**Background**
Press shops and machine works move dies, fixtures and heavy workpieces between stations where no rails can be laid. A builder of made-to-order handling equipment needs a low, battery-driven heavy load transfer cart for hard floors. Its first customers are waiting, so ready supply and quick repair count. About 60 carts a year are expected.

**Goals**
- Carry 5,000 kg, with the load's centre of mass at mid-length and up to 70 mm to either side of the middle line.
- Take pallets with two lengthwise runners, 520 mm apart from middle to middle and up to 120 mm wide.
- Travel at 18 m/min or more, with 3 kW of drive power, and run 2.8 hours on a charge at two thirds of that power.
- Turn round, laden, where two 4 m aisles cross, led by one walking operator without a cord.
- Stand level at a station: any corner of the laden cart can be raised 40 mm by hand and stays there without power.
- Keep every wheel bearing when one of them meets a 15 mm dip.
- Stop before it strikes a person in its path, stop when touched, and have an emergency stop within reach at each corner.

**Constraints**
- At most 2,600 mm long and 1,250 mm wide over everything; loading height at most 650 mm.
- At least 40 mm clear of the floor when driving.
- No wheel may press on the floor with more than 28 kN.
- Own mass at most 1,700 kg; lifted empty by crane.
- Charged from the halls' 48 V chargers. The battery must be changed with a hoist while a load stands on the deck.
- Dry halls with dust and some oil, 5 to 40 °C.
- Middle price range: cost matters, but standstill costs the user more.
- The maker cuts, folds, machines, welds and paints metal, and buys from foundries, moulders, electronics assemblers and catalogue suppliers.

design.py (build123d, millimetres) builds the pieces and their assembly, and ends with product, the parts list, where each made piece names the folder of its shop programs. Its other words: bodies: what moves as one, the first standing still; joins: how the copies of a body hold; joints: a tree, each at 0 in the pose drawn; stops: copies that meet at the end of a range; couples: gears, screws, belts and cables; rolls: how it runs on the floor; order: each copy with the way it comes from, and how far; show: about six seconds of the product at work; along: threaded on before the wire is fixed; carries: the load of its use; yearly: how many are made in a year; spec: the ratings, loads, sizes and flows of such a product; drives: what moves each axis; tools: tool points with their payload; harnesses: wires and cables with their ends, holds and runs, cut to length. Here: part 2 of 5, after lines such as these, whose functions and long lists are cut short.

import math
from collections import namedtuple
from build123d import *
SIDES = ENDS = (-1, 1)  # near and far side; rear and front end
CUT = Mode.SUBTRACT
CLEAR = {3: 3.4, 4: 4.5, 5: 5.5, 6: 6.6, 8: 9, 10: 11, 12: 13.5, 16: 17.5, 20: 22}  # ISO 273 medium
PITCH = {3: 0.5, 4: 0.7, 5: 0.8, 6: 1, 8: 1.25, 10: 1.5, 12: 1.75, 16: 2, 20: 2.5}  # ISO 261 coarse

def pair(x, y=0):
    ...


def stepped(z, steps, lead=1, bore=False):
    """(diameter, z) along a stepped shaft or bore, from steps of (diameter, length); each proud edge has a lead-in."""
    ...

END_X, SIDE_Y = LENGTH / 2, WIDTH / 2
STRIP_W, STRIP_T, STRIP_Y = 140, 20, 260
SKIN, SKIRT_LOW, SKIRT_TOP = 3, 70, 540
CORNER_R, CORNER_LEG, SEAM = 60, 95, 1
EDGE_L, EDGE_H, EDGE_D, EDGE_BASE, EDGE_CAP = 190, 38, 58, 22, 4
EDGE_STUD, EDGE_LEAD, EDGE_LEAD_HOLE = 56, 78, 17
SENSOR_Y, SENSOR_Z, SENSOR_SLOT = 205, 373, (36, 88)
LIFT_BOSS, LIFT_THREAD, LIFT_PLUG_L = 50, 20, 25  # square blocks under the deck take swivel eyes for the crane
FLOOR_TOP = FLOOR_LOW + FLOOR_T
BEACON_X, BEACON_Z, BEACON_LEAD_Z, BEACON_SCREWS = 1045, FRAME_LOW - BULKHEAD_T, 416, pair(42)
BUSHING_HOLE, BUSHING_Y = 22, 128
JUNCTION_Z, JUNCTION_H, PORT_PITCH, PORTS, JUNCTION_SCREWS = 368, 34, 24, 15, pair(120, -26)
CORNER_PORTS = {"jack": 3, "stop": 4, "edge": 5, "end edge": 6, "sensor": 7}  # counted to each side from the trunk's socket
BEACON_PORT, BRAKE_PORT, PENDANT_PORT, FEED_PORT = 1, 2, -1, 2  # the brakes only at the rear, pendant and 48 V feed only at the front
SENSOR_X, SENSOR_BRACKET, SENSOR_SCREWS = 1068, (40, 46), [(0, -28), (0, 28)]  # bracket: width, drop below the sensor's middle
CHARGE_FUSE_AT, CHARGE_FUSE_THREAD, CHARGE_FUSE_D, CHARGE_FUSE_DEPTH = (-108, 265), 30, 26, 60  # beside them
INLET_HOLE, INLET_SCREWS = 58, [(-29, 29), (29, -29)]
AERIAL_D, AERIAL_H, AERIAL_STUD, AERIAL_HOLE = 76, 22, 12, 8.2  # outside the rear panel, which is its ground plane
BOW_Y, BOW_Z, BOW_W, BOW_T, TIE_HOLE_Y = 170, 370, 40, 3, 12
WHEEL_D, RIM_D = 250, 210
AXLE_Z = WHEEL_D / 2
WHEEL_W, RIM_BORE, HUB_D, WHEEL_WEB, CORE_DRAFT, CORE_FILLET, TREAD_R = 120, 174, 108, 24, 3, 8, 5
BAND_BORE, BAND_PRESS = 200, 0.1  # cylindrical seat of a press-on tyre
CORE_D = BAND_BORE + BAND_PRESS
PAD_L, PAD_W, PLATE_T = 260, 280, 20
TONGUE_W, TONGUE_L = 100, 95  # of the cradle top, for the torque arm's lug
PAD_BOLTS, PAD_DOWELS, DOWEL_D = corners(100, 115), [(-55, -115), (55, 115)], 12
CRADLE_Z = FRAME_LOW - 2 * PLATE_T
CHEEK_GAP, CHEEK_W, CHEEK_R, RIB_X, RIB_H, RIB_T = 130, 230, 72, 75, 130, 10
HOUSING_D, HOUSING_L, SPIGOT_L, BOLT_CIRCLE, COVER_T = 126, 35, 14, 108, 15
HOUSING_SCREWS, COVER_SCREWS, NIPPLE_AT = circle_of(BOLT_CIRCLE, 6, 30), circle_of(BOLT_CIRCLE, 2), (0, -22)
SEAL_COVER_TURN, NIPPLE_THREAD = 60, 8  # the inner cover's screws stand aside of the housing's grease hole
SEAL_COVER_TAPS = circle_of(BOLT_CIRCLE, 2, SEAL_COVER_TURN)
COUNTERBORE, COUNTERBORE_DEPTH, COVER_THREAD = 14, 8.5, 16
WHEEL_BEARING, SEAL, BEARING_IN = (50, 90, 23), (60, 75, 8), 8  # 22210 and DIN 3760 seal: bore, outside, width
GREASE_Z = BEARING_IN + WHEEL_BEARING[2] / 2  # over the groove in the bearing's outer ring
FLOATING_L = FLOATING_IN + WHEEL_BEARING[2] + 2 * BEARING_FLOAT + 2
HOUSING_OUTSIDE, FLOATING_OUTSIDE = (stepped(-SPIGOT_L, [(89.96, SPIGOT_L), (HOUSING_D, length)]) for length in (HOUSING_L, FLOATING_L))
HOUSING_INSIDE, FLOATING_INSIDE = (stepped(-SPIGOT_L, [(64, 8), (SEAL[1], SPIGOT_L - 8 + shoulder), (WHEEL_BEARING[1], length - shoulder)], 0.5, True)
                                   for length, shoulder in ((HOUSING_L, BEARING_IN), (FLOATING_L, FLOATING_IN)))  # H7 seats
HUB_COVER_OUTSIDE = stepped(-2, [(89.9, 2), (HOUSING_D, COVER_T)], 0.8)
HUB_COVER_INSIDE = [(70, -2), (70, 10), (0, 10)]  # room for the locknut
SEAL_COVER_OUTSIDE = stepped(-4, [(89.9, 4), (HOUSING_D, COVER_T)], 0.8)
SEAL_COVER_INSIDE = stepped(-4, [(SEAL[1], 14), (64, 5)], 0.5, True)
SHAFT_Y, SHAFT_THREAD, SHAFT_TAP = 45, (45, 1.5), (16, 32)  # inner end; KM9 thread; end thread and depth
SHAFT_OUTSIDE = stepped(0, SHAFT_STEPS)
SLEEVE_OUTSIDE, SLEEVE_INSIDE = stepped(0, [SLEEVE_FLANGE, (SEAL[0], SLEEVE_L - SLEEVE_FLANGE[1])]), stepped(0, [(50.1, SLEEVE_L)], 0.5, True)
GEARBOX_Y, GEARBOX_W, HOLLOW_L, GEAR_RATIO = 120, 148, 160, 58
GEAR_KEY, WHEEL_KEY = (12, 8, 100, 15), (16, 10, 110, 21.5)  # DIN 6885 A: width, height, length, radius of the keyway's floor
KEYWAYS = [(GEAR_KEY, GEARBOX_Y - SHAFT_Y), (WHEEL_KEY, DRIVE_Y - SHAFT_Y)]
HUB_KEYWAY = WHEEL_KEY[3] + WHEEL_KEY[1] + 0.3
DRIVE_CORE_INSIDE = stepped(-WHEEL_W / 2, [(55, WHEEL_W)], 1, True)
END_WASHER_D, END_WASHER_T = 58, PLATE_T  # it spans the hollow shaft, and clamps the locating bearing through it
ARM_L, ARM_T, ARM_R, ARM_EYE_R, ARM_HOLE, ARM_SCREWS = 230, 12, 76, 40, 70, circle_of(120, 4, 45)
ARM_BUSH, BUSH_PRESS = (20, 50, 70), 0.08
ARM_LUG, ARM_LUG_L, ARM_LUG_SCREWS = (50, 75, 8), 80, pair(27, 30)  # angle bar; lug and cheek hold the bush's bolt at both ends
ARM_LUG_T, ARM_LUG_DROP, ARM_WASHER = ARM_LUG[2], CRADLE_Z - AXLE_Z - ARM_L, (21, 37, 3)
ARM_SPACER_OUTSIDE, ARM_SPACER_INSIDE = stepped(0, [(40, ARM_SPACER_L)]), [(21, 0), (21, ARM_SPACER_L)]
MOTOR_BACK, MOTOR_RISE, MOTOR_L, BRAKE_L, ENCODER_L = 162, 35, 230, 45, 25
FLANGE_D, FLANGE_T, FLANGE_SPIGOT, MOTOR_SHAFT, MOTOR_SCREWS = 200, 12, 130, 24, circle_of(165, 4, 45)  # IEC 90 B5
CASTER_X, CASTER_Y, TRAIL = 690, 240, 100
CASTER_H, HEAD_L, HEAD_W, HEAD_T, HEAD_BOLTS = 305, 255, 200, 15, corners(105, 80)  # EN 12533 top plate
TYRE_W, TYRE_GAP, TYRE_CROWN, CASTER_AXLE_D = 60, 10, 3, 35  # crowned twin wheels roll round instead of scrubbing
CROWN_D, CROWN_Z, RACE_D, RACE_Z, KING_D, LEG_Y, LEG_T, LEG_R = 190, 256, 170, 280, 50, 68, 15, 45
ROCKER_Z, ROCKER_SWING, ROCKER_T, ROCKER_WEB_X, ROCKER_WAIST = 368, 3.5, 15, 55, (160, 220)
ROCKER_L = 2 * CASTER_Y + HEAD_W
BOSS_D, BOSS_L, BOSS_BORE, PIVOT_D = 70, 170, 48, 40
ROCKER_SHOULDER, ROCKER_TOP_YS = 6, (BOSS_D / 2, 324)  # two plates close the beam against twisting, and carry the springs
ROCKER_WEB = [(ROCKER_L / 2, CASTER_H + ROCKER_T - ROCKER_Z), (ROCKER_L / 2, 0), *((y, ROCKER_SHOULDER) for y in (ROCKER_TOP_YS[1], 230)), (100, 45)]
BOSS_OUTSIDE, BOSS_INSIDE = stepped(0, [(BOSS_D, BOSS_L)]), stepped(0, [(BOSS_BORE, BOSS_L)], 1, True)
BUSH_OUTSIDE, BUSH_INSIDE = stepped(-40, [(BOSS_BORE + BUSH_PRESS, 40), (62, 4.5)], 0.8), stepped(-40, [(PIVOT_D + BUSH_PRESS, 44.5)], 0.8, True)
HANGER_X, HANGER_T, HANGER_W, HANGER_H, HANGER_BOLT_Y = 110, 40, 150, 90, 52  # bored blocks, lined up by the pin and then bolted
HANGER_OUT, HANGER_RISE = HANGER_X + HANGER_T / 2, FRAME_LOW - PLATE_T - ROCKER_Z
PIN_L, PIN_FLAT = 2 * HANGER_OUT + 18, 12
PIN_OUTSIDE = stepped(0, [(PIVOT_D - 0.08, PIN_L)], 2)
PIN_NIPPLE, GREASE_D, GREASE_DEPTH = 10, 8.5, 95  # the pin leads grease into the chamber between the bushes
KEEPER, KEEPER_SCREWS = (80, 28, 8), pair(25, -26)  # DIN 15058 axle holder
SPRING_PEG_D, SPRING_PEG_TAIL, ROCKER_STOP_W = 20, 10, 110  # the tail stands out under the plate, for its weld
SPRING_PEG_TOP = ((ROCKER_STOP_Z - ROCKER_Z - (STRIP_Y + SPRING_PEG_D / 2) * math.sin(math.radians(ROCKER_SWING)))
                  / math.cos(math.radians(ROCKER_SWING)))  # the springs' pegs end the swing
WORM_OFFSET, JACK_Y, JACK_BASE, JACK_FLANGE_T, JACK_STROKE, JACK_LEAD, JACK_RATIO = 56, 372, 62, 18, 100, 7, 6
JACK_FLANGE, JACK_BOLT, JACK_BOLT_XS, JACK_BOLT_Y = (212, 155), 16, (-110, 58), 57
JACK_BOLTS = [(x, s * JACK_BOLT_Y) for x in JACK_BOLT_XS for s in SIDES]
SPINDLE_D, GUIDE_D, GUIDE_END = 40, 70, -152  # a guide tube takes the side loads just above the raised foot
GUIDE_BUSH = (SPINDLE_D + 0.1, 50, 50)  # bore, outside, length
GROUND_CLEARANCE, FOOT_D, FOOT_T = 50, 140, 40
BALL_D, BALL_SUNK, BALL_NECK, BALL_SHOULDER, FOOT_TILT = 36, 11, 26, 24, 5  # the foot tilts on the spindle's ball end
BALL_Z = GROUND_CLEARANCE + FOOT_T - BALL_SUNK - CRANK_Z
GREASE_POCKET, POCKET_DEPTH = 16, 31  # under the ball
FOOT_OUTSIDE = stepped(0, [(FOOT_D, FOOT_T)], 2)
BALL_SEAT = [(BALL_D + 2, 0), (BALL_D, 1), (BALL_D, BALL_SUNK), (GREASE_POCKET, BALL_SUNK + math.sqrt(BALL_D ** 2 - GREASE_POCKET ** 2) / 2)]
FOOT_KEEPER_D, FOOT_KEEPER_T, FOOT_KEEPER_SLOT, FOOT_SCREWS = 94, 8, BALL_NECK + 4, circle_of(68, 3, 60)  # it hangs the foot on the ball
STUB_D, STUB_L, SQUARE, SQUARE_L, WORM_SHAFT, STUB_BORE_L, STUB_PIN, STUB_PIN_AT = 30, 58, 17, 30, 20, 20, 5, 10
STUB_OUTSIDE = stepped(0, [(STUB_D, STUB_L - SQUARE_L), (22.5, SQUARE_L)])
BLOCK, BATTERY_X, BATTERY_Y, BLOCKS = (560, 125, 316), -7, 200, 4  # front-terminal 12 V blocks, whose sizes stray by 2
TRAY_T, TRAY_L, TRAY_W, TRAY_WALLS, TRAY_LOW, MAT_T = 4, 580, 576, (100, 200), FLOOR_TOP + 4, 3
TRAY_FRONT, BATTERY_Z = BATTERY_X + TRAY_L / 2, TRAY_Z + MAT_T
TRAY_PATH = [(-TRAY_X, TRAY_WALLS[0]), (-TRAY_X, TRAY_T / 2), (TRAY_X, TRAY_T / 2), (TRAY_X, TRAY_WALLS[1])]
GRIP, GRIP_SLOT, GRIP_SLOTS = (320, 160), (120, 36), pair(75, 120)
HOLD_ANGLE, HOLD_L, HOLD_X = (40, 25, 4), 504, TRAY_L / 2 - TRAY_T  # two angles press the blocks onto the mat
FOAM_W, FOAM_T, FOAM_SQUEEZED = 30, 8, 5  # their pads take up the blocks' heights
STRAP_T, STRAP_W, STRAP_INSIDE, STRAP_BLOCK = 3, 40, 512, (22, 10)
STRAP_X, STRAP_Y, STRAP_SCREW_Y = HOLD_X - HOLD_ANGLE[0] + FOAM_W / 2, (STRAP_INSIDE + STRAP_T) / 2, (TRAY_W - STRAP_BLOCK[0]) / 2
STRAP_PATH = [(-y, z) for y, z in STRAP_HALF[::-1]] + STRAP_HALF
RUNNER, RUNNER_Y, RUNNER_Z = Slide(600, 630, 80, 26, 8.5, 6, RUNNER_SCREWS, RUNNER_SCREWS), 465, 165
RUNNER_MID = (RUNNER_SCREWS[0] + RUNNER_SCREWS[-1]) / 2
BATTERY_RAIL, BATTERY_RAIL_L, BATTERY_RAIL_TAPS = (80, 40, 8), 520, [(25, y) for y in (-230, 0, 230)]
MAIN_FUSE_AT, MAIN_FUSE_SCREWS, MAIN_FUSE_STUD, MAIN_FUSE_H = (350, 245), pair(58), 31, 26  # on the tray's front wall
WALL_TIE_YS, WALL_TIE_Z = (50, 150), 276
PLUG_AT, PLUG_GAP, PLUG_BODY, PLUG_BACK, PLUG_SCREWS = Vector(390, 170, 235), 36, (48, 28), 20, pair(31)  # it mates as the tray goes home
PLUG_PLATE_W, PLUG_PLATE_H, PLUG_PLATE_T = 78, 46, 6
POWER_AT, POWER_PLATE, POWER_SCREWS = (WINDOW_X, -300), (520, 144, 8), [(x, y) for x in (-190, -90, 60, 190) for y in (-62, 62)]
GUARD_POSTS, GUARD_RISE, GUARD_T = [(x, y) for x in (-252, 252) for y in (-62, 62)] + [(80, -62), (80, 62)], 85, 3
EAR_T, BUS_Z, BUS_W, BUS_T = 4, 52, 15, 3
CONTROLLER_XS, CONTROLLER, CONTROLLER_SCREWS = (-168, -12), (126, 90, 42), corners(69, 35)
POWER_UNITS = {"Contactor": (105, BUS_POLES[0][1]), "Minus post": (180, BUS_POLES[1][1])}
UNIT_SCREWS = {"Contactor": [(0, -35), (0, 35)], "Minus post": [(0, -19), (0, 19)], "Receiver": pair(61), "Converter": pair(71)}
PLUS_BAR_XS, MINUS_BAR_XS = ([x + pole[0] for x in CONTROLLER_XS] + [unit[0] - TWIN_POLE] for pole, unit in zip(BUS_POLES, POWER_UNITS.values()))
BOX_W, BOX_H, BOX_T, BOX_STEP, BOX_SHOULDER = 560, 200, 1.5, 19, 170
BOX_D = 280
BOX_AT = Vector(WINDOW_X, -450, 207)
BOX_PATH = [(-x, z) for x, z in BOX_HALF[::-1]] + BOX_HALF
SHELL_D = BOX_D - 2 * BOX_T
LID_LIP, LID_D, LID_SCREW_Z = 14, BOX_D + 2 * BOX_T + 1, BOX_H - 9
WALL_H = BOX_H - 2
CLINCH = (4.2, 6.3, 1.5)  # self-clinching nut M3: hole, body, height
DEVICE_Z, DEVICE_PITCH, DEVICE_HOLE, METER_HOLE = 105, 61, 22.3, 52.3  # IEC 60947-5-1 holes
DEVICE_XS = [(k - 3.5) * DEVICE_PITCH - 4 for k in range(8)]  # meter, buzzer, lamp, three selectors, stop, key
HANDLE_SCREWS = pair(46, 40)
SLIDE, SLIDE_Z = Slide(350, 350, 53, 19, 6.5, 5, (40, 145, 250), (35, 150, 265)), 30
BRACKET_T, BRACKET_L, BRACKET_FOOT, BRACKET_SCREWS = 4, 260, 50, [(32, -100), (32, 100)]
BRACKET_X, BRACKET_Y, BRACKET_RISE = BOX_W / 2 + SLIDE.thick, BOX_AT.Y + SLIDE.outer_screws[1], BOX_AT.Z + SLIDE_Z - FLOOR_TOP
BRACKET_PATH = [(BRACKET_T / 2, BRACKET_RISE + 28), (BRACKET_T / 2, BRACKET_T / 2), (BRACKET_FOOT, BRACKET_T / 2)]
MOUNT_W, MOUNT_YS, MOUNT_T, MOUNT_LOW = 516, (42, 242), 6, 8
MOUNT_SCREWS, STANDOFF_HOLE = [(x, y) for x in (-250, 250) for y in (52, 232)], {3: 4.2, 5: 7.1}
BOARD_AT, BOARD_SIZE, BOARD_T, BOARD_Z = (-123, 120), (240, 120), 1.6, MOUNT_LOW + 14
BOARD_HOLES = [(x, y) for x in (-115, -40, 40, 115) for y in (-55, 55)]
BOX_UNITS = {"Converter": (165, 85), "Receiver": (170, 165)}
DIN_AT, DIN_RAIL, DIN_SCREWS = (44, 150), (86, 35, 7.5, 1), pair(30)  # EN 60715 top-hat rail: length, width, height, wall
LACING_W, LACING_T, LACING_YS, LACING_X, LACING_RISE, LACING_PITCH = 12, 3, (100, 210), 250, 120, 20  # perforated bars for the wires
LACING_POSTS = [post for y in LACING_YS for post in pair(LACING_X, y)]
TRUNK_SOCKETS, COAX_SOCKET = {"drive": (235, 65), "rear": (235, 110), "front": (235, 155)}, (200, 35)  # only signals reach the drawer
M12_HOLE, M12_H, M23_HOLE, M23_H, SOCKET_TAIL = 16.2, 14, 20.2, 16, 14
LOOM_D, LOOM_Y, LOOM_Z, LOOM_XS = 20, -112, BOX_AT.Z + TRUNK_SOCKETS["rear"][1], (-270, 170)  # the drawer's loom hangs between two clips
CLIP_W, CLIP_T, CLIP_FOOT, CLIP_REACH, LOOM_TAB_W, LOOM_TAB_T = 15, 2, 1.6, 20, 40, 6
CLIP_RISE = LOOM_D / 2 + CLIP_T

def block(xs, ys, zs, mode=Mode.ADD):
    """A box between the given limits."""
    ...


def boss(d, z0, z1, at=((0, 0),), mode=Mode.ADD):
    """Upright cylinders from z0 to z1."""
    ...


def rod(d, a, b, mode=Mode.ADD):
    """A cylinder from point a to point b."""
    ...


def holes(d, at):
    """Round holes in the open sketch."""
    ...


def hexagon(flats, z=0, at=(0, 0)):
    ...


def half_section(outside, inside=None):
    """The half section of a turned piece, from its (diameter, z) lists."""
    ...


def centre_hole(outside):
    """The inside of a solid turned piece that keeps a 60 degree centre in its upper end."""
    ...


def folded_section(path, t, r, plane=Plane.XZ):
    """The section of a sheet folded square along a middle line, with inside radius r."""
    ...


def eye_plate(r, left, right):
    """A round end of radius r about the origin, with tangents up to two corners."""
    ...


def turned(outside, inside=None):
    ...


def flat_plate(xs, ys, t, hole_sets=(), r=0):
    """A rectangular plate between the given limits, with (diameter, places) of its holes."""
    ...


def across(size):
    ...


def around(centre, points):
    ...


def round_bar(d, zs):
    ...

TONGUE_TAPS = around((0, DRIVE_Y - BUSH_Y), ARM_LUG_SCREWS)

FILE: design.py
def make_cradle_top():
    with BuildPart() as top:
        with BuildSketch() as outline:
            Rectangle(PAD_L, PAD_W)
            Rectangle(TONGUE_W, PAD_W / 2 + TONGUE_L, align=(Align.CENTER, Align.MIN))
            fillet(outline.vertices(), 10)
            holes(CLEAR[16], PAD_BOLTS)
            holes(DOWEL_D, PAD_DOWELS)
            holes(10, TONGUE_TAPS)
        extrude(amount=PLATE_T)
    return top.part


def make_arm_lug():
    foot, drop, t = ARM_LUG
    with BuildPart() as lug:
        block(across(ARM_LUG_L), (0, foot), (0, t))
        block(across(ARM_LUG_L), (0, t), (0, drop))
        boss(CLEAR[10], 0, t, ARM_LUG_SCREWS, CUT)
        rod(CLEAR[ARM_BUSH[0]], (0, 0, ARM_LUG_DROP), (0, t, ARM_LUG_DROP), CUT)
    return lug.part


def cheek(taps):
    rise = CRADLE_Z - AXLE_Z
    with BuildPart() as plate:
        with BuildSketch():
            add(eye_plate(CHEEK_R, (-CHEEK_W / 2, rise), (CHEEK_W / 2, rise)))
            Circle(WHEEL_BEARING[1] / 2, mode=CUT)
            for d, at in taps:
                holes(d, at)
        extrude(amount=PLATE_T)
    return plate.part


def make_outer_cheek():
    return cheek([(8, HOUSING_SCREWS)])


def make_inner_cheek():
    return cheek([(8, HOUSING_SCREWS), (ARM_BUSH[0], [(0, ARM_L)])])


def make_cradle_rib():
    with BuildPart() as rib:
        with BuildSketch() as outline:
            Rectangle(CHEEK_GAP, RIB_H, align=(Align.CENTER, Align.MAX))
            chamfer(outline.vertices().group_by(Axis.Y)[-1], 14)  # clears the cheeks' welds
        extrude(amount=RIB_T)
    return rib.part


def hub_housing(outside, inside, length, cover_taps):
    with BuildPart() as housing:
        revolve(half_section(outside, inside), Axis.Z)
        with Locations(*[(x, y, length) for x, y in HOUSING_SCREWS]):
            CounterBoreHole(CLEAR[8] / 2, COUNTERBORE / 2, COUNTERBORE_DEPTH)
        boss(8, length - COVER_THREAD, length, cover_taps, CUT)
        boss(6.8, length - COVER_THREAD - 4, length, cover_taps, CUT)
    return housing.part


def make_bearing_housing():
    with BuildPart() as housing:
        add(hub_housing(HOUSING_OUTSIDE, HOUSING_INSIDE, HOUSING_L, SEAL_COVER_TAPS))
        rod(6, (0, 0, GREASE_Z), (HOUSING_D, 0, GREASE_Z), CUT)
    return housing.part


def make_floating_housing():
    return hub_housing(FLOATING_OUTSIDE, FLOATING_INSIDE, FLOATING_L, COVER_SCREWS)


def cover(outside, inside):
    with BuildPart() as disc:
        revolve(half_section(outside, inside), Axis.Z)
        with Locations(*[(x, y, COVER_T) for x, y in COVER_SCREWS]):
            CounterBoreHole(CLEAR[8] / 2, COUNTERBORE / 2, COUNTERBORE_DEPTH)
    return disc.part


def make_hub_cover():
    with BuildPart() as cap:
        add(cover(HUB_COVER_OUTSIDE, HUB_COVER_INSIDE + [(0, COVER_T)]))
        boss(6, 0, COVER_T, [NIPPLE_AT], CUT)
    return cap.part


def make_seal_cover():
    return cover(SEAL_COVER_OUTSIDE, SEAL_COVER_INSIDE)


def make_drive_shaft():
    thread, depth = SHAFT_TAP
    with BuildPart() as shaft:
        revolve(half_section(SHAFT_OUTSIDE, centre_hole(SHAFT_OUTSIDE)), Axis.Z)
        for (w, h, length, floor), z in KEYWAYS:
            with BuildSketch(Plane((0, floor, z), x_dir=(0, 0, 1), z_dir=(0, 1, 0))):
                SlotOverall(length, w)
            extrude(amount=h, mode=CUT)
        boss(thread, 0, depth, mode=CUT)
        boss(thread - PITCH[thread], 0, depth + 3 * PITCH[thread], mode=CUT)
    return shaft.part


def make_shaft_sleeve():
    return turned(SLEEVE_OUTSIDE, SLEEVE_INSIDE)


def core_section(inside, stock=0):
    """Hub, web and rim of a wheel core; stock is what the casting has more on its rim and faces."""
    face, web = WHEEL_W / 2 + stock, WHEEL_WEB / 2
    slope = math.tan(math.radians(CORE_DRAFT))
    root, lip = (WHEEL_W / 2 - web) * slope, (stock + 1) * slope
    crown = [(CORE_D / 2 + stock + face * slope / 2, 0)] if stock else []
    with BuildSketch(Plane.XZ) as section:
        Polygon((CORE_D / 2 + stock, -face), *crown, (CORE_D / 2 + stock, face), *[(d / 2, z) for d, z in inside[::-1]], align=None)
        for s in SIDES:
            recess = [(HUB_D / 2 - lip, face + 1), (HUB_D / 2 + root, web), (RIM_BORE / 2 - root, web), (RIM_BORE / 2 + lip, face + 1)]
            Polygon(*[(r, s * z) for r, z in recess][::s], align=None, mode=CUT)
        fillet([v for v in section.vertices() if math.isclose(abs(v.Y), web)], CORE_FILLET)
    return section.sketch


def make_drive_core():
    with BuildPart() as core:
        revolve(core_section(DRIVE_CORE_INSIDE), Axis.Z)
        block((0, HUB_KEYWAY), across(WHEEL_KEY[0]), across(WHEEL_W), CUT)
    return core.part


def make_tread():
    with BuildPart() as tread:
        Cylinder(WHEEL_D / 2, WHEEL_W)
        fillet(tread.edges().filter_by(GeomType.CIRCLE), TREAD_R)
        Hole(RIM_D / 2)
    return tread.part


def make_tread_band():
    return turned(stepped(-WHEEL_W / 2, [(RIM_D, WHEEL_W)], 0), stepped(-WHEEL_W / 2, [(BAND_BORE, WHEEL_W)], 1, True))


def make_end_washer():
    with BuildPart() as washer:
        boss(END_WASHER_D, 0, END_WASHER_T)
        Hole(CLEAR[16] / 2)
    return washer.part


def make_torque_arm():
    lean = math.asin((ARM_R - ARM_EYE_R) / ARM_L)
    flank = [(r * math.cos(lean), y + r * math.sin(lean)) for r, y in ((ARM_R, 0), (ARM_EYE_R, ARM_L))]
    with BuildPart() as arm:
        with BuildSketch():
            with BuildLine():
                Line(*flank)
                Line(*[(-x, y) for x, y in flank])
                for (x, y), tip in zip(flank, (-ARM_R, ARM_L + ARM_EYE_R)):
                    ThreePointArc((x, y), (0, tip), (-x, y))
            make_face()
            Circle(ARM_HOLE / 2, mode=CUT)
            holes(CLEAR[10], ARM_SCREWS)
            holes(ARM_BUSH[1] - BUSH_PRESS, [(0, ARM_L)])
        extrude(amount=ARM_T)
    return arm.part


def make_arm_spacer():
    return turned(ARM_SPACER_OUTSIDE, ARM_SPACER_INSIDE)


# Rocker

def make_rocker_plate():
    with BuildPart() as plate:
        with BuildSketch() as outline:
            Rectangle(HEAD_L, ROCKER_L)
            with Locations(*pair(HEAD_L / 2)):
                Rectangle(HEAD_L - ROCKER_WAIST[0], ROCKER_WAIST[1], mode=CUT)  # room for the hangers' bolts
            fillet(outline.vertices(), 15)
            holes(CLEAR[16], [p for s in SIDES for p in around((0, s * CASTER_Y), HEAD_BOLTS)])
        extrude(amount=ROCKER_T)
    return plate.part


def make_rocker_web():
    with BuildPart() as web:
        with BuildSketch():
            Polygon(*ROCKER_WEB, *[(-y, z) for y, z in ROCKER_WEB[::-1]], align=None)
            Circle(BOSS_D / 2 + 0.2, mode=CUT)
        extrude(amount=ROCKER_T)
    return web.part


def make_rocker_top():
    return flat_plate(ROCKER_TOP_YS, across(2 * ROCKER_WEB_X), ROCKER_T, [(SPRING_PEG_D + 0.3, [(STRIP_Y, 0)])])


def make_spring_peg():
    return round_bar(SPRING_PEG_D, (ROCKER_SHOULDER - ROCKER_T - SPRING_PEG_TAIL, round(SPRING_PEG_TOP, 1)))  # 7 mm fillet all round, from below


HANGER_BORE_AT = (0, HANGER_H / 2 - HANGER_RISE)


def make_rocker_hanger():
    with BuildPart() as hanger:
        block(across(HANGER_W), across(HANGER_H), across(HANGER_T))
        boss(PIVOT_D, *across(HANGER_T), [HANGER_BORE_AT], CUT)
        boss(8, *across(HANGER_T), around(HANGER_BORE_AT, KEEPER_SCREWS), CUT)
        for s in SIDES:
            rod(CLEAR[16], (s * HANGER_BOLT_Y, -HANGER_H, 0), (s * HANGER_BOLT_Y, HANGER_H, 0), CUT)
    return hanger.part


def make_rocker_boss():
    return turned(BOSS_OUTSIDE, BOSS_INSIDE)


def make_rocker_bush():
    return turned(BUSH_OUTSIDE, BUSH_INSIDE)


PIN_SLOT = (2 * HANGER_OUT - 0.3, 2 * HANGER_OUT + KEEPER[2] + 0.4)


def make_rocker_pin():
    with BuildPart() as pin:
        revolve(half_section(PIN_OUTSIDE, centre_hole(PIN_OUTSIDE)), Axis.Z)
        block(across(PIVOT_D), (-PIVOT_D, -PIN_FLAT), PIN_SLOT, CUT)
        boss(PIN_NIPPLE, 0, NIPPLE_THREAD, mode=CUT)
        boss(GREASE_D, 0, GREASE_DEPTH, mode=CUT)
        rod(GREASE_D, (-PIVOT_D, 0, GREASE_DEPTH), (PIVOT_D, 0, GREASE_DEPTH), CUT)
    return pin.part


def make_keeper_plate():
    w, h, t = KEEPER
    return flat_plate(across(w), (-PIN_FLAT - h, -PIN_FLAT - 0.3), t, [(CLEAR[8], KEEPER_SCREWS)], 3)


# Twin-wheel caster: head and fork stand about the swivel's axis, hub and tyre about the axle; its bearings are not drawn

def make_caster_head():
    with BuildPart() as head:
        with BuildSketch(Plane.XY.offset(CASTER_H)):
            RectangleRounded(HEAD_L, HEAD_W, 15)
            holes(CLEAR[16], HEAD_BOLTS)
        extrude(amount=-HEAD_T)
        boss(RACE_D, RACE_Z, CASTER_H)
        boss(KING_D, CROWN_Z + 1, RACE_Z)
        boss(KING_D + 20, CROWN_Z + 1, CROWN_Z + 6)
    return head.part


def make_caster_fork():
    hub = (TYRE_GAP / 2 - 0.1, TYRE_GAP / 2 + TYRE_W + 0.1)
    leg = eye_plate(LEG_R, *around((TRAIL, CROWN_Z - AXLE_Z), pair(LEG_R)))
    with BuildPart() as fork:
        boss(CROWN_D, CROWN_Z, RACE_Z)
        boss(KING_D + 0.06, CROWN_Z + 0.5, RACE_Z, mode=CUT)
        boss(KING_D + 22, CROWN_Z + 0.5, CROWN_Z + 6.1, mode=CUT)
        rod(6, (CROWN_D / 2 - NIPPLE_THREAD, 0, (CROWN_Z + RACE_Z) / 2), (CROWN_D, 0, (CROWN_Z + RACE_Z) / 2), CUT)
        with BuildSketch(Plane.XZ.offset(LEG_Y), Plane.XZ.offset(-LEG_Y - LEG_T)):
            with Locations((-TRAIL, AXLE_Z)):
                add(leg)
        extrude(amount=LEG_T)
        for s in SIDES:  # the axle with its spacers, head and nut
            for d, (a, b) in ((50, (0, hub[0])), (CASTER_AXLE_D, hub), (50, (hub[1], LEG_Y + LEG_T + 12))):
                rod(d, (-TRAIL, s * a, AXLE_Z), (-TRAIL, s * b, AXLE_Z))
    return fork.part


def make_caster_hub():
    with BuildPart() as hub:
        boss(RIM_D, *across(TYRE_W))
        for s in SIDES:
            boss(RIM_BORE, s * WHEEL_WEB / 3, s * TYRE_W, mode=CUT)
        boss(HUB_D, *across(TYRE_W))
        boss(CASTER_AXLE_D + 0.06, *across(TYRE_W), mode=CUT)
    return hub.part


def make_caster_tyre():
    a, b = [(WHEEL_D / 2 - TYRE_CROWN, z) for z in across(TYRE_W)]
    with BuildPart() as tyre:
        with BuildSketch(Plane.XZ):
            with BuildLine():
                Polyline(a, (RIM_D / 2, a[1]), (RIM_D / 2, b[1]), b)
                ThreePointArc(b, (WHEEL_D / 2, 0), a)
            make_face()
        revolve(axis=Axis.Z)
    return tyre.part


# Jacks

def make_jack_foot():
    """It lies sole up, with the mouth of its ball seat on z = 0."""
    with BuildPart() as foot:
        revolve(half_section(FOOT_OUTSIDE, BALL_SEAT + [(GREASE_POCKET, POCKET_DEPTH), (0, POCKET_DEPTH), (0, FOOT_T)]), Axis.Z)
        with Locations((0, 0, BALL_SUNK)):
            Sphere(BALL_D / 2, 0, 90, align=(Align.CENTER, Align.CENTER, Align.MIN), mode=CUT)
        with Locations(*[(x, y, FOOT_T) for x, y in FOOT_SCREWS]):
            CounterBoreHole(CLEAR[8] / 2, COUNTERBORE / 2, COUNTERBORE_DEPTH)
    return foot.part


def make_foot_keeper():
    with BuildPart() as keeper:
        with BuildSketch():
            Circle(FOOT_KEEPER_D / 2)
            with Locations((FOOT_KEEPER_D / 2, 0)):
                SlotCenterToCenter(FOOT_KEEPER_D, FOOT_KEEPER_SLOT, mode=CUT)
            holes(8, FOOT_SCREWS)
        extrude(amount=FOOT_KEEPER_T)
    return keeper.part


def make_crank_stub():
    with BuildPart() as stub:
        revolve(half_section(STUB_OUTSIDE), Axis.Z)
        with BuildSketch(Plane.XY.offset(STUB_L)):
            Circle(STUB_D)
            Rectangle(SQUARE, SQUARE, mode=CUT)  # DIN 79 square for the hand crank
        extrude(amount=-SQUARE_L, mode=CUT)
        boss(WORM_SHAFT, 0, STUB_BORE_L, mode=CUT)
        boss(STUB_PIN, STUB_L - STUB_PIN, STUB_L, mode=CUT)
        rod(STUB_PIN, (-STUB_D, 0, STUB_PIN_AT), (STUB_D, 0, STUB_PIN_AT), CUT)
    return stub.part


# Battery

def in_tray(points):
    """Places (y, z) in the cart as they lie in the battery tray's walls."""
    return around((-BATTERY_Y, -TRAY_LOW), points)


TRAY_RUNNER_HOLES, MAIN_FUSE_TAPS = in_tray([(RUNNER_Y - y, RUNNER_Z) for y in RUNNER.inner_screws]), in_tray(around(MAIN_FUSE_AT, MAIN_FUSE_SCREWS))
WALL_TIE_HOLES = in_tray([(y, WALL_TIE_Z + s * TIE_HOLE_Y) for y in WALL_TIE_YS for s in SIDES])


def make_battery_tray():
    with BuildPart() as tray:
        extrude(folded_section(TRAY_PATH, TRAY_T, TRAY_T), TRAY_W / 2, both=True)
        for d, start, points in ((CLEAR[RUNNER.screw], -TRAY_L, TRAY_RUNNER_HOLES), (4, 0, MAIN_FUSE_TAPS), (CLEAR[8], 0, WALL_TIE_HOLES)):
            for y, z in points:
                rod(d, (start, y, z), (TRAY_L, y, z), CUT)
    return tray.part


def make_tray_grip():
    with BuildPart() as grip:
        with BuildSketch() as outline:
            Rectangle(*GRIP, align=(Align.CENTER, Align.MIN))
            fillet(outline.vertices().group_by(Axis.Y)[-1], 20)
            with Locations(*GRIP_SLOTS):
                SlotOverall(*GRIP_SLOT, mode=CUT)
        extrude(amount=TRAY_T)
    return grip.part


BATTERY_RAIL_HOLES = [(y - RUNNER_MID, RUNNER_Z - FLOOR_TOP) for y in RUNNER.outer_screws]


def make_battery_rail():
    high, foot, t = BATTERY_RAIL
    with BuildPart() as rail:
        block((0, t), across(BATTERY_RAIL_L), (0, high))
        block((0, foot), across(BATTERY_RAIL_L), (0, t))
        boss(8, 0, t, BATTERY_RAIL_TAPS, CUT)
        for y, z in BATTERY_RAIL_HOLES:
            rod(CLEAR[RUNNER.screw], (0, y, z), (t, y, z), CUT)
    return rail.part


def connector_plate(xs, ys):
    with BuildPart() as plate:
        add(flat_plate(xs, ys, PLUG_PLATE_T, [(4, PLUG_SCREWS)]))
        with BuildSketch():
            RectangleRounded(PLUG_BODY[0] + 1, PLUG_BODY[1] + 1, 3)
        extrude(amount=PLUG_PLATE_T, mode=CUT)
    return plate.part


def make_plug_plate():
    return connector_plate((TRAY_FRONT - PLUG_AT.X, PLUG_PLATE_W / 2), across(PLUG_PLATE_H))


def make_socket_post():
    return connector_plate(across(PLUG_PLATE_W), (FLOOR_TOP - PLUG_AT.Z, PLUG_PLATE_H / 2))


def make_strap_block():
    return flat_plate(across(STRAP_W), across(STRAP_BLOCK[0]), STRAP_BLOCK[1], [(8, [(0, 0)])])


def make_battery_mat():
    return flat_plate(across(BLOCK[0] - 2), across(BLOCKS * BLOCK[1]), MAT_T, r=5)


def make_battery_strap():
    with BuildPart() as strap:
        extrude(folded_section(STRAP_PATH, STRAP_T, STRAP_T), STRAP_W / 2, both=True)
        boss(CLEAR[8], 0, STRAP_BLOCK[1] + STRAP_T, pair(STRAP_SCREW_Y), CUT)
    return strap.part


def make_strap_angle():
    w, h, t = HOLD_ANGLE
    with BuildPart() as angle:
        block((0, w), across(HOLD_L), (0, t))
        block((0, t), across(HOLD_L), (0, h))
    return angle.part


def make_strap_pad():
    return flat_plate(across(FOAM_W), across(HOLD_L), FOAM_T)


# Power plate

POWER_UNIT_TAPS = ([p for x in CONTROLLER_XS for p in around((x, 0), CONTROLLER_SCREWS)]
                   + [p for unit, centre in POWER_UNITS.items() for p in around(centre, UNIT_SCREWS[unit])])


def make_power_plate():
    length, w, t = POWER_PLATE
    return flat_plate(across(length), across(w), t, [(CLEAR[6], POWER_SCREWS), (4, POWER_UNIT_TAPS + GUARD_POSTS)], 5)


def make_power_guard():
    return flat_plate(across(POWER_PLATE[0]), across(POWER_PLATE[1]), GUARD_T, [(CLEAR[4], GUARD_POSTS)], 5)


def flat_bar(xs, w, t, d):
    return flat_plate((xs[0] - w / 2, xs[-1] + w / 2), across(w), t, [(CLEAR[d], [(x, 0) for x in xs])], 3)


def make_plus_bar():
    return flat_bar(PLUS_BAR_XS, BUS_W, BUS_T, 6)


def make_minus_bar():
    return flat_bar(MINUS_BAR_XS, BUS_W, BUS_T, 6)


# Control box

BRACKET_HOLE_YS = [y - SLIDE.outer_screws[1] for y in SLIDE.outer_screws]


def make_slide_bracket():
    with BuildPart() as bracket:
        extrude(folded_section(BRACKET_PATH, BRACKET_T, BRACKET_T), BRACKET_L / 2, both=True)
        boss(CLEAR[6], 0, BRACKET_T, BRACKET_SCREWS, CUT)
        for y in BRACKET_HOLE_YS:
            rod(CLEAR[SLIDE.screw], (0, y, BRACKET_RISE), (BRACKET_T, y, BRACKET_RISE), CUT)
    return bracket.part

def make_box_shell():
    with BuildPart() as shell:
        extrude(folded_section(BOX_PATH, BOX_T, BOX_T), SHELL_D / 2, both=True)
        boss(STANDOFF_HOLE[5], 0, BOX_T, around((0, -BOX_D / 2), MOUNT_SCREWS), CUT)
        for y in SLIDE.inner_screws:
            rod(CLEAR[SLIDE.screw], (-BOX_W, y - BOX_D / 2, SLIDE_Z), (BOX_W, y - BOX_D / 2, SLIDE_Z), CUT)
    return shell.part


def box_wall():
    """The outline of the box's front and back, stepped in under the lid."""
    with BuildSketch() as wall:
        with Locations((0, BOX_SHOULDER / 2)):
            RectangleRounded(BOX_W, BOX_SHOULDER, 2 * BOX_T)
        Rectangle(BOX_W - 2 * BOX_STEP, WALL_H, align=(Align.CENTER, Align.MIN))
    return wall.sketch


def make_box_front():
    with BuildPart() as front:
        with BuildSketch():
            add(box_wall())
            holes(METER_HOLE, [(DEVICE_XS[0], DEVICE_Z)])
            holes(DEVICE_HOLE, [(x, DEVICE_Z) for x in DEVICE_XS[1:]])
            holes(CLEAR[4], HANDLE_SCREWS)
            holes(CLINCH[0], [(0, LID_SCREW_Z)])
        extrude(amount=BOX_T)
    return front.part


def make_box_back():
    with BuildPart() as back:
        with BuildSketch():
            add(box_wall())
            holes(M23_HOLE, TRUNK_SOCKETS.values())
            holes(AERIAL_HOLE, [COAX_SOCKET])
        extrude(amount=BOX_T)
    return back.part


LOOM_TAB_TAPS = [(0, -CLIP_REACH)]


def make_loom_tab():
    return flat_plate(across(LOOM_TAB_W), (BOX_AT.Y + BOX_D - LOOM_Y, CLIP_RISE), LOOM_TAB_T, [(6, LOOM_TAB_TAPS)])


def lid_path(size):
    x = (size - BOX_T) / 2
    return [(-x, -LID_LIP), (-x, BOX_T / 2), (x, BOX_T / 2), (x, -LID_LIP)]


LID_RELIEF = 3 * BOX_T


def make_box_lid():
    with BuildPart() as lid:
        extrude(folded_section(lid_path(BOX_W), BOX_T, BOX_T), LID_D / 2 - LID_RELIEF, both=True)
        extrude(folded_section(lid_path(LID_D), BOX_T, BOX_T, Plane.YZ), BOX_W / 2 - LID_RELIEF, both=True)
        rod(CLEAR[3], (0, -LID_D, LID_SCREW_Z - BOX_H), (0, 0, LID_SCREW_Z - BOX_H), CUT)
    return lid.part


def make_lacing_bar():
    return flat_bar(range(-LACING_X, LACING_X + 1, LACING_PITCH), LACING_W, LACING_T, 4)


UNIT_TAPS = [p for unit, centre in BOX_UNITS.items() for p in around(centre, UNIT_SCREWS[unit])]
MOUNT_TAPS = UNIT_TAPS + LACING_POSTS + around(DIN_AT, DIN_SCREWS)


def make_mounting_plate():
    openings = [(CLEAR[5], MOUNT_SCREWS), (4, MOUNT_TAPS), (STANDOFF_HOLE[3], around(BOARD_AT, BOARD_HOLES))]
    return flat_plate(across(MOUNT_W), MOUNT_YS, MOUNT_T, openings, 5)


def make_logic_board():
    return flat_plate(across(BOARD_SIZE[0]), across(BOARD_SIZE[1]), BOARD_T, [(3.2, BOARD_HOLES)])


# Standard parts

def make_cap_screw(d, length):
    head, key = {4: (7, 3), 5: (8.5, 4), 6: (10, 5), 8: (13, 6), 10: (16, 8), 16: (24, 14)}[d]  # ISO 4762
    with BuildPart() as screw:
        revolve(half_section([(d, -length), (d, 0), (head, 0), (head, 0.9 * d), (head - 0.2 * d, d)]), Axis.Z)
        extrude(hexagon(key, d), -0.55 * d, mode=CUT)
    return screw.part


def make_button_screw(d, length):
    head, high, key = {3: (5.7, 1.65, 2), 5: (9.5, 2.75, 3), 6: (10.5, 3.3, 4), 8: (14, 4.4, 5)}[d]  # ISO 7380
    with BuildPart() as screw:
        with BuildSketch(Plane.XZ):
            with BuildLine():
                Polyline((0.35 * d + 0.3, high), (0, high), (0, -length), (d / 2, -length), (d / 2, 0), (head / 2, 0), (head / 2, 0.15 * high))
                RadiusArc((0.35 * d + 0.3, high), (head / 2, 0.15 * high), 0.5 * head)
            make_face()
        revolve(axis=Axis.Z)
        extrude(hexagon(key, high), -0.6 * high, mode=CUT)
    return screw.part


def make_hex_bolt(d, length):
    flats, high = {8: (13, 5.3), 10: (16, 6.4), 16: (24, 10), 20: (30, 12.5)}[d]  # ISO 4017
    with BuildPart() as bolt:
        extrude(hexagon(flats), high)
        boss(d, -length, 0)
    return bolt.part


def make_nut(d, flats, high):
    with BuildPart() as nut:
        extrude(hexagon(flats), high)
        Hole(d / 2)
    return nut.part


def make_lifting_plug():
    with BuildPart() as plug:
        boss(LIFT_THREAD, -LIFT_PLUG_L, 0)
        extrude(hexagon(10), -12, mode=CUT)
    return plug.part


def make_locking_nut():
    with BuildPart() as nut:  # ISO 7040 M5
        extrude(hexagon(8), 4.7)
        boss(7, 0, 6.2)
        Hole(2.5)
    return nut.part


def make_clinch_nut():
    shank, body, high = CLINCH
    return turned([(shank, -0.9), (shank, 0), (body, 0), (body, high)], [(3, -0.9), (3, high)])


def make_ring(bore, outside, width):
    with BuildPart() as ring:
        boss(outside, 0, width)
        Hole(bore / 2)
    return ring.part


def make_slotted_nut(d, outside, width):
    with BuildPart() as nut:
        add(make_ring(d, outside, width))
        with PolarLocations(outside / 2, 4):
            Box(outside / 12, outside / 10, 2 * width, mode=CUT)
    return nut.part


def make_pin(d, length):
    return turned(stepped(0, [(d, length)], d / 10))


def raceway(size, play):
    bore, outside, width = size
    pitch, rise = (bore + outside) / 2 - 4 + play, (outside - bore) / 4
    return [(pitch, 0), (pitch, 0.2 * width), (pitch + rise, 0.35 * width), (pitch + rise, 0.65 * width), (pitch, 0.8 * width), (pitch, width)]


def make_inner_ring(size):
    return turned(raceway(size, 0), stepped(0, [(size[0], size[2])], 1, True))  # with its rolling elements


def make_outer_ring(size):
    return turned(stepped(0, [size[1:]]), raceway(size, 0.1))


def make_shaft_seal():
    bore, outside, width = SEAL
    return turned([(outside, 0), (outside, width), (outside - 4, width), (outside - 4, 2), (bore + 5, 2), (bore + 4, width - 1)],
                  [(bore + 1, 0), (bore, width - 3), (bore, width - 1)])


def make_key(size):
    w, h, length, _ = size
    with BuildPart() as key:
        with BuildSketch():
            SlotOverall(length - 0.2, w)
        extrude(amount=h)
    return key.part


def make_grease_nipple(d):
    with BuildPart() as nipple:  # DIN 71412 A
        revolve(half_section([(d, -0.75 * d), (d, 3), (4.5, 4), (4.5, 6), (6.5, 7.5), (4.5, 10)]), Axis.Z)
        extrude(hexagon(d + 3), 3)
    return nipple.part


def make_spacer_post(length):
    with BuildPart() as post:
        extrude(hexagon(7), length)
        boss(4, -6, 0)
        boss(4, length - 10, length, mode=CUT)
    return post.part


def make_loom_clip():
    ends = [(x, 0, CLIP_RISE) for x in across(CLIP_W)]
    with BuildPart() as clip:  # DIN 3016
        rod(2 * CLIP_RISE, *ends)
        block(across(CLIP_W), (-CLIP_REACH - 8, 3), (0, CLIP_FOOT))
        rod(LOOM_D, *ends, CUT)
        boss(CLEAR[6], 0, CLIP_T, LOOM_TAB_TAPS, CUT)
    return clip.part


def make_cable_bushing():
    return turned([(BUSHING_HOLE, -8), (BUSHING_HOLE, 0), (BUSHING_HOLE + 5, 0), (BUSHING_HOLE + 5, 2)], stepped(-8, [(17, 10)], 1, True))


# Gear motor: a hollow-shaft helical-bevel gearbox and a brushless brake motor

def make_gearbox_case():
    front, back, low, top, wall = 80, FLANGE_T - MOTOR_BACK, -70, 125, 20
    with BuildPart() as case:
        block((back, front), across(GEARBOX_W), (low, top))
        fillet(case.edges().filter_by(Axis.Y).group_by(Axis.X)[-1], 45)
        for y in (-40, 0, 40):
            block((back, 30), (y - 4, y + 4), (top, top + 6))
        rod(FLANGE_D, (back, 0, MOTOR_RISE), (-MOTOR_BACK, 0, MOTOR_RISE))
        with BuildSketch(Plane.XZ):
            with Locations(((back + front) / 2, (low + top) / 2)):
                RectangleRounded(front - back - 24, top - low - 24, 33)
        extrude(amount=GEARBOX_W / 2 - wall, both=True, mode=CUT)
        rod(60.1, (0, -GEARBOX_W, 0), (0, GEARBOX_W, 0), CUT)
        rod(66, (back, 0, MOTOR_RISE), (back + 60, 0, MOTOR_RISE))  # carries the pinion
        rod(40.1, (-MOTOR_BACK, 0, MOTOR_RISE), (back + 60, 0, MOTOR_RISE), CUT)
        rod(50.1, (back + 12, 0, MOTOR_RISE), (back + 50.2, 0, MOTOR_RISE), CUT)
        rod(FLANGE_SPIGOT, (-MOTOR_BACK, 0, MOTOR_RISE), (4 - MOTOR_BACK, 0, MOTOR_RISE), CUT)
        for a, b in GEARBOX_TAPS:
            rod(10, a, b, CUT)
    return case.part


GEARBOX_TAPS = ([((x, s * GEARBOX_W / 2, z), (x, s * (GEARBOX_W / 2 - 17), z)) for s in SIDES for x, z in ARM_SCREWS]
                + [((-MOTOR_BACK, y, MOTOR_RISE + z), (16 - MOTOR_BACK, y, MOTOR_RISE + z)) for y, z in MOTOR_SCREWS])


def make_gearbox_output():
    steps = [(60, 26.1), (72, 38.9), (110, 30), (72, 38.9), (60, 26.1)]  # hollow shaft and its wheel, teeth left off
    with BuildPart() as output:
        revolve(half_section(stepped(-HOLLOW_L / 2, steps), stepped(-HOLLOW_L / 2, [(40, HOLLOW_L)], 1, True)), Axis.Z)
        block(across(GEAR_KEY[0]), (0, GEAR_KEY[3] + GEAR_KEY[1] + 0.3), across(HOLLOW_L), CUT)
    return output.part


def make_gearbox_input():
    with BuildPart() as pinion:
        revolve(half_section(stepped(5, [(40, 19.1), (50, 38), (30, 47.9)])), Axis.Z)
        boss(MOTOR_SHAFT, 0, 54, mode=CUT)
        block(across(8), (0, 15.3), (0, 54), CUT)
    return pinion.part


TERMINAL_BOX_Z, GLAND_TOP, MOTOR_BRIDGE_Z, MOTOR_BRIDGE_Y = -85, 120, -160, 112
BRAKE_LEAD, ENCODER_PLUG = (72, -MOTOR_L - 32), (52, -MOTOR_L - BRAKE_L - 13)


def make_motor_housing():
    with BuildPart() as housing:
        revolve(half_section(stepped(-MOTOR_L, [(130, MOTOR_L - FLANGE_T), (FLANGE_D, FLANGE_T), (FLANGE_SPIGOT - 0.04, 3.5)])), Axis.Z)
        with Locations((0, 0, -MOTOR_L / 2 - 10)), PolarLocations(67, 20):
            Box(10, 4, MOTOR_L - 60)  # cooling fins
        block(across(76), (55, GLAND_TOP - 16), (TERMINAL_BOX_Z - 38, TERMINAL_BOX_Z + 38))
        rod(30, (0, 60, TERMINAL_BOX_Z), (0, GLAND_TOP, TERMINAL_BOX_Z))
        block(across(8), (60, MOTOR_BRIDGE_Y), (MOTOR_BRIDGE_Z - 18, MOTOR_BRIDGE_Z + 18))  # tie bridge
        block(across(8), (73, MOTOR_BRIDGE_Y - 5), (MOTOR_BRIDGE_Z - 10, MOTOR_BRIDGE_Z + 10), CUT)
        boss(118, 20 - MOTOR_L, -20, mode=CUT)
        boss(25.1, -MOTOR_L, 4, mode=CUT)
        boss(CLEAR[10], -FLANGE_T, 0, MOTOR_SCREWS, CUT)
    return housing.part


def make_motor_stator():
    return turned(stepped(25 - MOTOR_L, [(108, 20), (118, 140), (108, 20)], 3), stepped(25 - MOTOR_L, [(78, 20), (72, 140), (78, 20)], 1, True))


def make_motor_rotor():
    tail = MOTOR_L + BRAKE_L + 16
    steps = [(40, 8), (20, 45), (100, 8), (25, 20.1), (32, 24.9), (70, 140), (32, 24.9), (25, 24.1), (MOTOR_SHAFT, 46)]  # magnet ring, brake disc, core, shaft
    with BuildPart() as rotor:
        revolve(half_section(stepped(-tail, steps, 0.5)), Axis.Z)
        block(across(8), (0, 15), (9, 47))
    return rotor.part


def make_motor_brake():
    y, z = BRAKE_LEAD
    with BuildPart() as brake:
        revolve(half_section(stepped(-MOTOR_L - BRAKE_L, [(126, BRAKE_L)], 2),
                             stepped(-MOTOR_L - BRAKE_L, [(30, BRAKE_L - 8.3), (104, 8.3)], 0.5, True)), Axis.Z)
        rod(12, (0, 58, z), (0, y, z))
        lever, along = Vector(0, 0, -MOTOR_L - 14), Vector(1, 2, 0).normalized()  # the hand release, drawn as fixed
        rod(8, lever + 58 * along, lever + 110 * along)
        rod(18, lever + 110 * along, lever + 135 * along)
    return brake.part


def make_hall_encoder():
    y, z = ENCODER_PLUG
    face = -MOTOR_L - BRAKE_L
    with BuildPart() as encoder:
        revolve(half_section(stepped(face - ENCODER_L, [(80, ENCODER_L)], 2)), Axis.Z)
        boss(43, face - 20, face, mode=CUT)
        rod(12, (0, 35, z), (0, y, z))
    return encoder.part


# Worm screw jack: the screw is on the Z axis, the worm's middle at z = 0

JACK_WHEEL_W, JACK_COLLAR, COLLAR_D, WORM_D, WORM_L, WORM_COVER = 36, 8, 48, 36, 70, 66
WORM_REACH = SIDE_Y - STUB_L + STUB_BORE_L - 2 - JACK_Y
JACK_ROOF = JACK_WHEEL_W / 2 + JACK_STROKE + JACK_COLLAR
JACK_SWITCH_Z, JACK_SWITCH_PAD, JACK_SWITCH_IN, JACK_SWITCH_OUT = JACK_ROOF - 7, 32, 6.5, 43  # it sees the collar of the raised screw


def make_jack_housing():
    body = [(GUIDE_D, -GUIDE_END - 60), (122, 60 + JACK_BASE - 10), (60, JACK_ROOF + 22 - JACK_BASE)]  # guide tube, gear case, cap
    with BuildPart() as housing:
        with BuildSketch(Plane.XY.offset(JACK_BASE)):
            with Locations((sum(JACK_BOLT_XS) / 2, 0)):
                RectangleRounded(*JACK_FLANGE, 15)
            holes(CLEAR[JACK_BOLT], JACK_BOLTS)
        extrude(amount=-JACK_FLANGE_T)
        revolve(half_section(stepped(GUIDE_END, body, 3)), Axis.Z)
        rod(18, (0, 0, JACK_SWITCH_Z), (-JACK_SWITCH_PAD, 0, JACK_SWITCH_Z))
        rod(12, (-15, 0, JACK_SWITCH_Z), (-JACK_SWITCH_PAD, 0, JACK_SWITCH_Z), CUT)
        rod(70, (-WORM_OFFSET, -WORM_COVER, 0), (-WORM_OFFSET, WORM_COVER, 0))
        for s in SIDES:
            rod(80, (-WORM_OFFSET, s * (WORM_COVER - 6), 0), (-WORM_OFFSET, s * WORM_COVER, 0))
        boss(SPINDLE_D + 2, GUIDE_END, 0, mode=CUT)
        boss(GUIDE_BUSH[1], GUIDE_END, GUIDE_END + GUIDE_BUSH[2], mode=CUT)
        boss(COLLAR_D + 2, 0, JACK_ROOF, mode=CUT)
        boss(2 * WORM_OFFSET - WORM_D + 4, *across(JACK_WHEEL_W + 0.1), mode=CUT)
        rod(WORM_D + 4, *[(-WORM_OFFSET, y, 0) for y in across(WORM_L + 0.1)], CUT)
        rod(WORM_SHAFT + 0.06, (-WORM_OFFSET, -WORM_COVER, 0), (-WORM_OFFSET, WORM_COVER, 0), CUT)
    return housing.part


def make_jack_worm():
    pin = SIDE_Y - STUB_L + STUB_PIN_AT - JACK_Y
    journal = (WORM_SHAFT - 0.03, WORM_REACH - WORM_L / 2)
    with BuildPart() as worm:
        revolve(half_section(stepped(-WORM_REACH, [journal, (WORM_D, WORM_L), journal])), Axis.Z)
        rod(STUB_PIN, (-WORM_SHAFT, 0, pin), (WORM_SHAFT, 0, pin), CUT)
    return worm.part


def make_jack_wheel():
    return turned(stepped(-JACK_WHEEL_W / 2, [(2 * WORM_OFFSET - WORM_D - 0.4, JACK_WHEEL_W)]),
                  stepped(-JACK_WHEEL_W / 2, [(GUIDE_BUSH[0], JACK_WHEEL_W)], 1, True))


def make_jack_screw():
    steps = [(BALL_NECK, BALL_SHOULDER), (SPINDLE_D, JACK_ROOF - JACK_COLLAR - BALL_Z - BALL_SHOULDER), (COLLAR_D, JACK_COLLAR)]
    with BuildPart() as screw:
        revolve(half_section(stepped(BALL_Z, steps)), Axis.Z)
        fillet(screw.edges().filter_by(GeomType.CIRCLE).sort_by_distance((0, 0, BALL_Z + BALL_SHOULDER))[0], 3)
        with Locations((0, 0, BALL_Z)):
            Sphere(BALL_D / 2 - 0.05)
    return screw.part


def make_jack_switch():
    with BuildPart() as switch:
        boss(12, -JACK_SWITCH_IN, JACK_SWITCH_OUT)
        extrude(hexagon(17), 4)
    return switch.part


# Guards and signals: each stands on its mounting face, z outward

def make_touch_edge():
    with BuildPart() as edge:
        for grow, start, length in ((0, -EDGE_L / 2, EDGE_L), (1, -EDGE_L / 2, EDGE_CAP), (1, EDGE_L / 2 - EDGE_CAP, EDGE_CAP)):
            with BuildSketch(Plane.YZ.offset(start)):
                nose = EDGE_D - 1 - EDGE_BASE - 8
                Rectangle(EDGE_H + 2 * grow, EDGE_BASE + 8, align=(Align.CENTER, Align.MIN))
                with Locations((0, EDGE_BASE + 8)):
                    Ellipse(EDGE_H / 2 + grow - 0.5, nose + grow)
                Rectangle(2 * EDGE_H, EDGE_D, align=(Align.CENTER, Align.MAX), mode=CUT)
            extrude(amount=length)
        with BuildSketch(Plane.XY.offset(EDGE_BASE)):  # the seam between rail and rubber
            Rectangle(EDGE_L + 2, EDGE_H + 4)
            Rectangle(EDGE_L - 2, EDGE_H - 2, mode=CUT)
        extrude(amount=-SEAM, mode=CUT)
        boss(5, -10, 0, pair(EDGE_STUD))
        boss(8, -SKIN, 0, [(EDGE_LEAD, 0)])
    return edge.part


SENSOR_FACE, SENSOR_PLUG, SENSOR_THREAD = END_X - SENSOR_X + 12, 12, 13


def make_distance_sensor():
    w, h = SENSOR_SLOT[0] - 4, SENSOR_SLOT[1] - 4
    with BuildPart() as sensor:
        with BuildSketch(Plane.YZ):
            Polygon((-h / 2, 0), (h / 2, 0), (h / 2, SENSOR_FACE - 6), (h / 2 - 4, SENSOR_FACE), (-22, SENSOR_FACE), (-28, SENSOR_FACE - 11),
                    (-h / 2, SENSOR_FACE - 13), align=None)
        extrude(amount=w / 2, both=True)
        fillet(sensor.edges(), 2)
        boss(12, -SENSOR_PLUG, 0)
        boss(4, 0, SENSOR_THREAD, SENSOR_SCREWS, CUT)
    return sensor.part


def make_sensor_window():
    return flat_plate(across(20), (-18, 34), 1, r=3)


def make_beacon_base():
    with BuildPart() as base:
        revolve(half_section(stepped(0, [(96, EAR_T), (72, 32)])), Axis.Z)
        boss(CLEAR[4], 0, EAR_T, BEACON_SCREWS, CUT)
    return base.part


def make_beacon_lens():
    with BuildPart() as lens:
        boss(68, EAR_T + 32, 110)
        fillet(lens.edges().sort_by(Axis.Z)[-1], 14)
        boss(60, EAR_T + 32, 96, mode=CUT)
    return lens.part


def cased_unit(size, ears, r=3):
    """A case on z = 0 with a flat foot that reaches its screws."""
    with BuildPart() as unit:
        with BuildSketch():
            RectangleRounded(*size[:2], r)
        extrude(amount=size[2])
        with BuildSketch():
            RectangleRounded(2 * max(abs(x) for x, _ in ears) + 12, 2 * max(abs(y) for _, y in ears) + 12, 2)
            holes(CLEAR[4], ears)
        extrude(amount=EAR_T)
    return unit.part


def stud_terminals(d, z, at):
    """Studs with their nuts, a cable lug's thickness above the face z."""
    boss(d, z, z + 2 * d, at)
    for place in at:
        extrude(hexagon({6: 10, 8: 13}[d], z + 3, place), 0.8 * d)


def junction_box(e, own_ports):
    """The box at end e, with the trunk's socket, the M12 ports that both ends have, and its own."""
    ports = [s * n for n in CORNER_PORTS.values() for s in SIDES] + [BEACON_PORT, *own_ports]
    with BuildPart() as box:
        add(cased_unit((PORTS * PORT_PITCH + 8, 36, JUNCTION_H - 10), JUNCTION_SCREWS))
        boss(14, 0, JUNCTION_H, [(-e * n * PORT_PITCH, 0) for n in ports])
        boss(23, 0, JUNCTION_H)
    return box.part


def make_junction_box():
    return junction_box(-1, [-BRAKE_PORT, BRAKE_PORT])


def make_front_junction_box():
    with BuildPart() as box:
        add(junction_box(1, [PENDANT_PORT]))
        boss(18, 0, JUNCTION_H, [(-FEED_PORT * PORT_PITCH, 0)])  # M12 power inlet, T-coded to IEC 61076-2-111
    return box.part


INLET_DEPTH, ISOLATOR_STUDS = 34, [(0, -16), (16, 10), (-16, 10)]


def inlet_body():
    """A flange that lies on z = 0 from below, and a round body that reaches through the wall."""
    with BuildPart() as body:
        with BuildSketch():
            RectangleRounded(72, 72, 6)
            holes(CLEAR[4], [(-x, y) for x, y in INLET_SCREWS])
        extrude(amount=-EAR_T)
        boss(INLET_HOLE - 1, 0, INLET_DEPTH)
    return body.part


def make_isolator():
    with BuildPart() as isolator:
        add(inlet_body())
        boss(54, -18, 0)
        block(across(14), across(56), (-38, -18))
        stud_terminals(8, INLET_DEPTH, ISOLATOR_STUDS)
    return isolator.part


CHARGE_NOSE_D, CHARGE_NOSE_L, CHARGE_POLES, CHARGE_PIN, CONTACT_SUNK, CAP_WALL = 44, 26, pair(11), 6, 12, 3
CHARGE_CONTACT = (CHARGE_PIN, 10, 24)  # bore, outside, length


def make_charging_socket():
    """A solid insulating nose, with each contact sleeve deep in a narrow bore of its own."""
    with BuildPart() as socket:
        add(inlet_body())
        revolve(half_section(stepped(-CHARGE_NOSE_L, [(CHARGE_NOSE_D, CHARGE_NOSE_L)], 2)), Axis.Z)
        boss(CHARGE_PIN + 1, -CHARGE_NOSE_L, 0, CHARGE_POLES, CUT)
        boss(CHARGE_CONTACT[1], CONTACT_SUNK - CHARGE_NOSE_L, CONTACT_SUNK - CHARGE_NOSE_L + CHARGE_CONTACT[2], CHARGE_POLES, CUT)
        block(across(6), (CHARGE_NOSE_D / 2 - 4, CHARGE_NOSE_D), (-CHARGE_NOSE_L, -EAR_T), CUT)  # keyway, against a reversed plug
    return socket.part


def make_charge_cap():
    with BuildPart() as cap:
        revolve(half_section(stepped(-CHARGE_NOSE_L - CAP_WALL, [(CHARGE_NOSE_D + 4 * CAP_WALL, CAP_WALL), (CHARGE_NOSE_D + 2 * CAP_WALL, 18)])), Axis.Z)
        boss(CHARGE_NOSE_D - 0.6, -CHARGE_NOSE_L, 0, mode=CUT)  # it stretches over the nose
    return cap.part


def make_charge_fuse():
    steps = [(CHARGE_FUSE_D, CHARGE_FUSE_DEPTH - SOCKET_TAIL), (CHARGE_FUSE_THREAD, SOCKET_TAIL), (CHARGE_FUSE_THREAD + 6, 4), (CHARGE_FUSE_D, 20)]
    return turned(stepped(-CHARGE_FUSE_DEPTH, steps))


def panel_socket(thread_d, nose_d, high, bore):
    with BuildPart() as socket:
        extrude(hexagon(thread_d + 4), 4)
        boss(thread_d, -SOCKET_TAIL, 0)
        boss(nose_d, 4, high)
        boss(bore, high - 8, high, mode=CUT)
    return socket.part


def make_m12_socket():
    return panel_socket(16, 14, M12_H, 12)


def make_m23_socket():
    with BuildPart() as socket:
        add(panel_socket(20, 23, M23_H, 18))
        boss(16, 0, M23_H - 1)  # contact insert
    return socket.part


def make_coax_socket():
    return panel_socket(8, 6.3, M12_H, 4.6)


def make_pendant_cap():
    return turned([(12, -7), (12, 0), (16, 0), (16, 22), (13, 25)])


CONTROL_FUSE_DEPTH = 34


def make_control_fuse():
    return turned([(14, -CONTROL_FUSE_DEPTH), (14, -SOCKET_TAIL), (16, -SOCKET_TAIL), (16, 0), (20, 0), (20, 4), (16, 4), (16, 16)])


FUSE_BASE = (100, 34, MAIN_FUSE_H - 8)


def make_main_fuse():
    with BuildPart() as holder:
        add(cased_unit(FUSE_BASE, MAIN_FUSE_SCREWS))
        block(across(2 * MAIN_FUSE_STUD + 20), across(20), (0, MAIN_FUSE_H))
        block(across(30), across(24), (0, MAIN_FUSE_H + 8))
        stud_terminals(8, MAIN_FUSE_H, pair(MAIN_FUSE_STUD))
    return holder.part
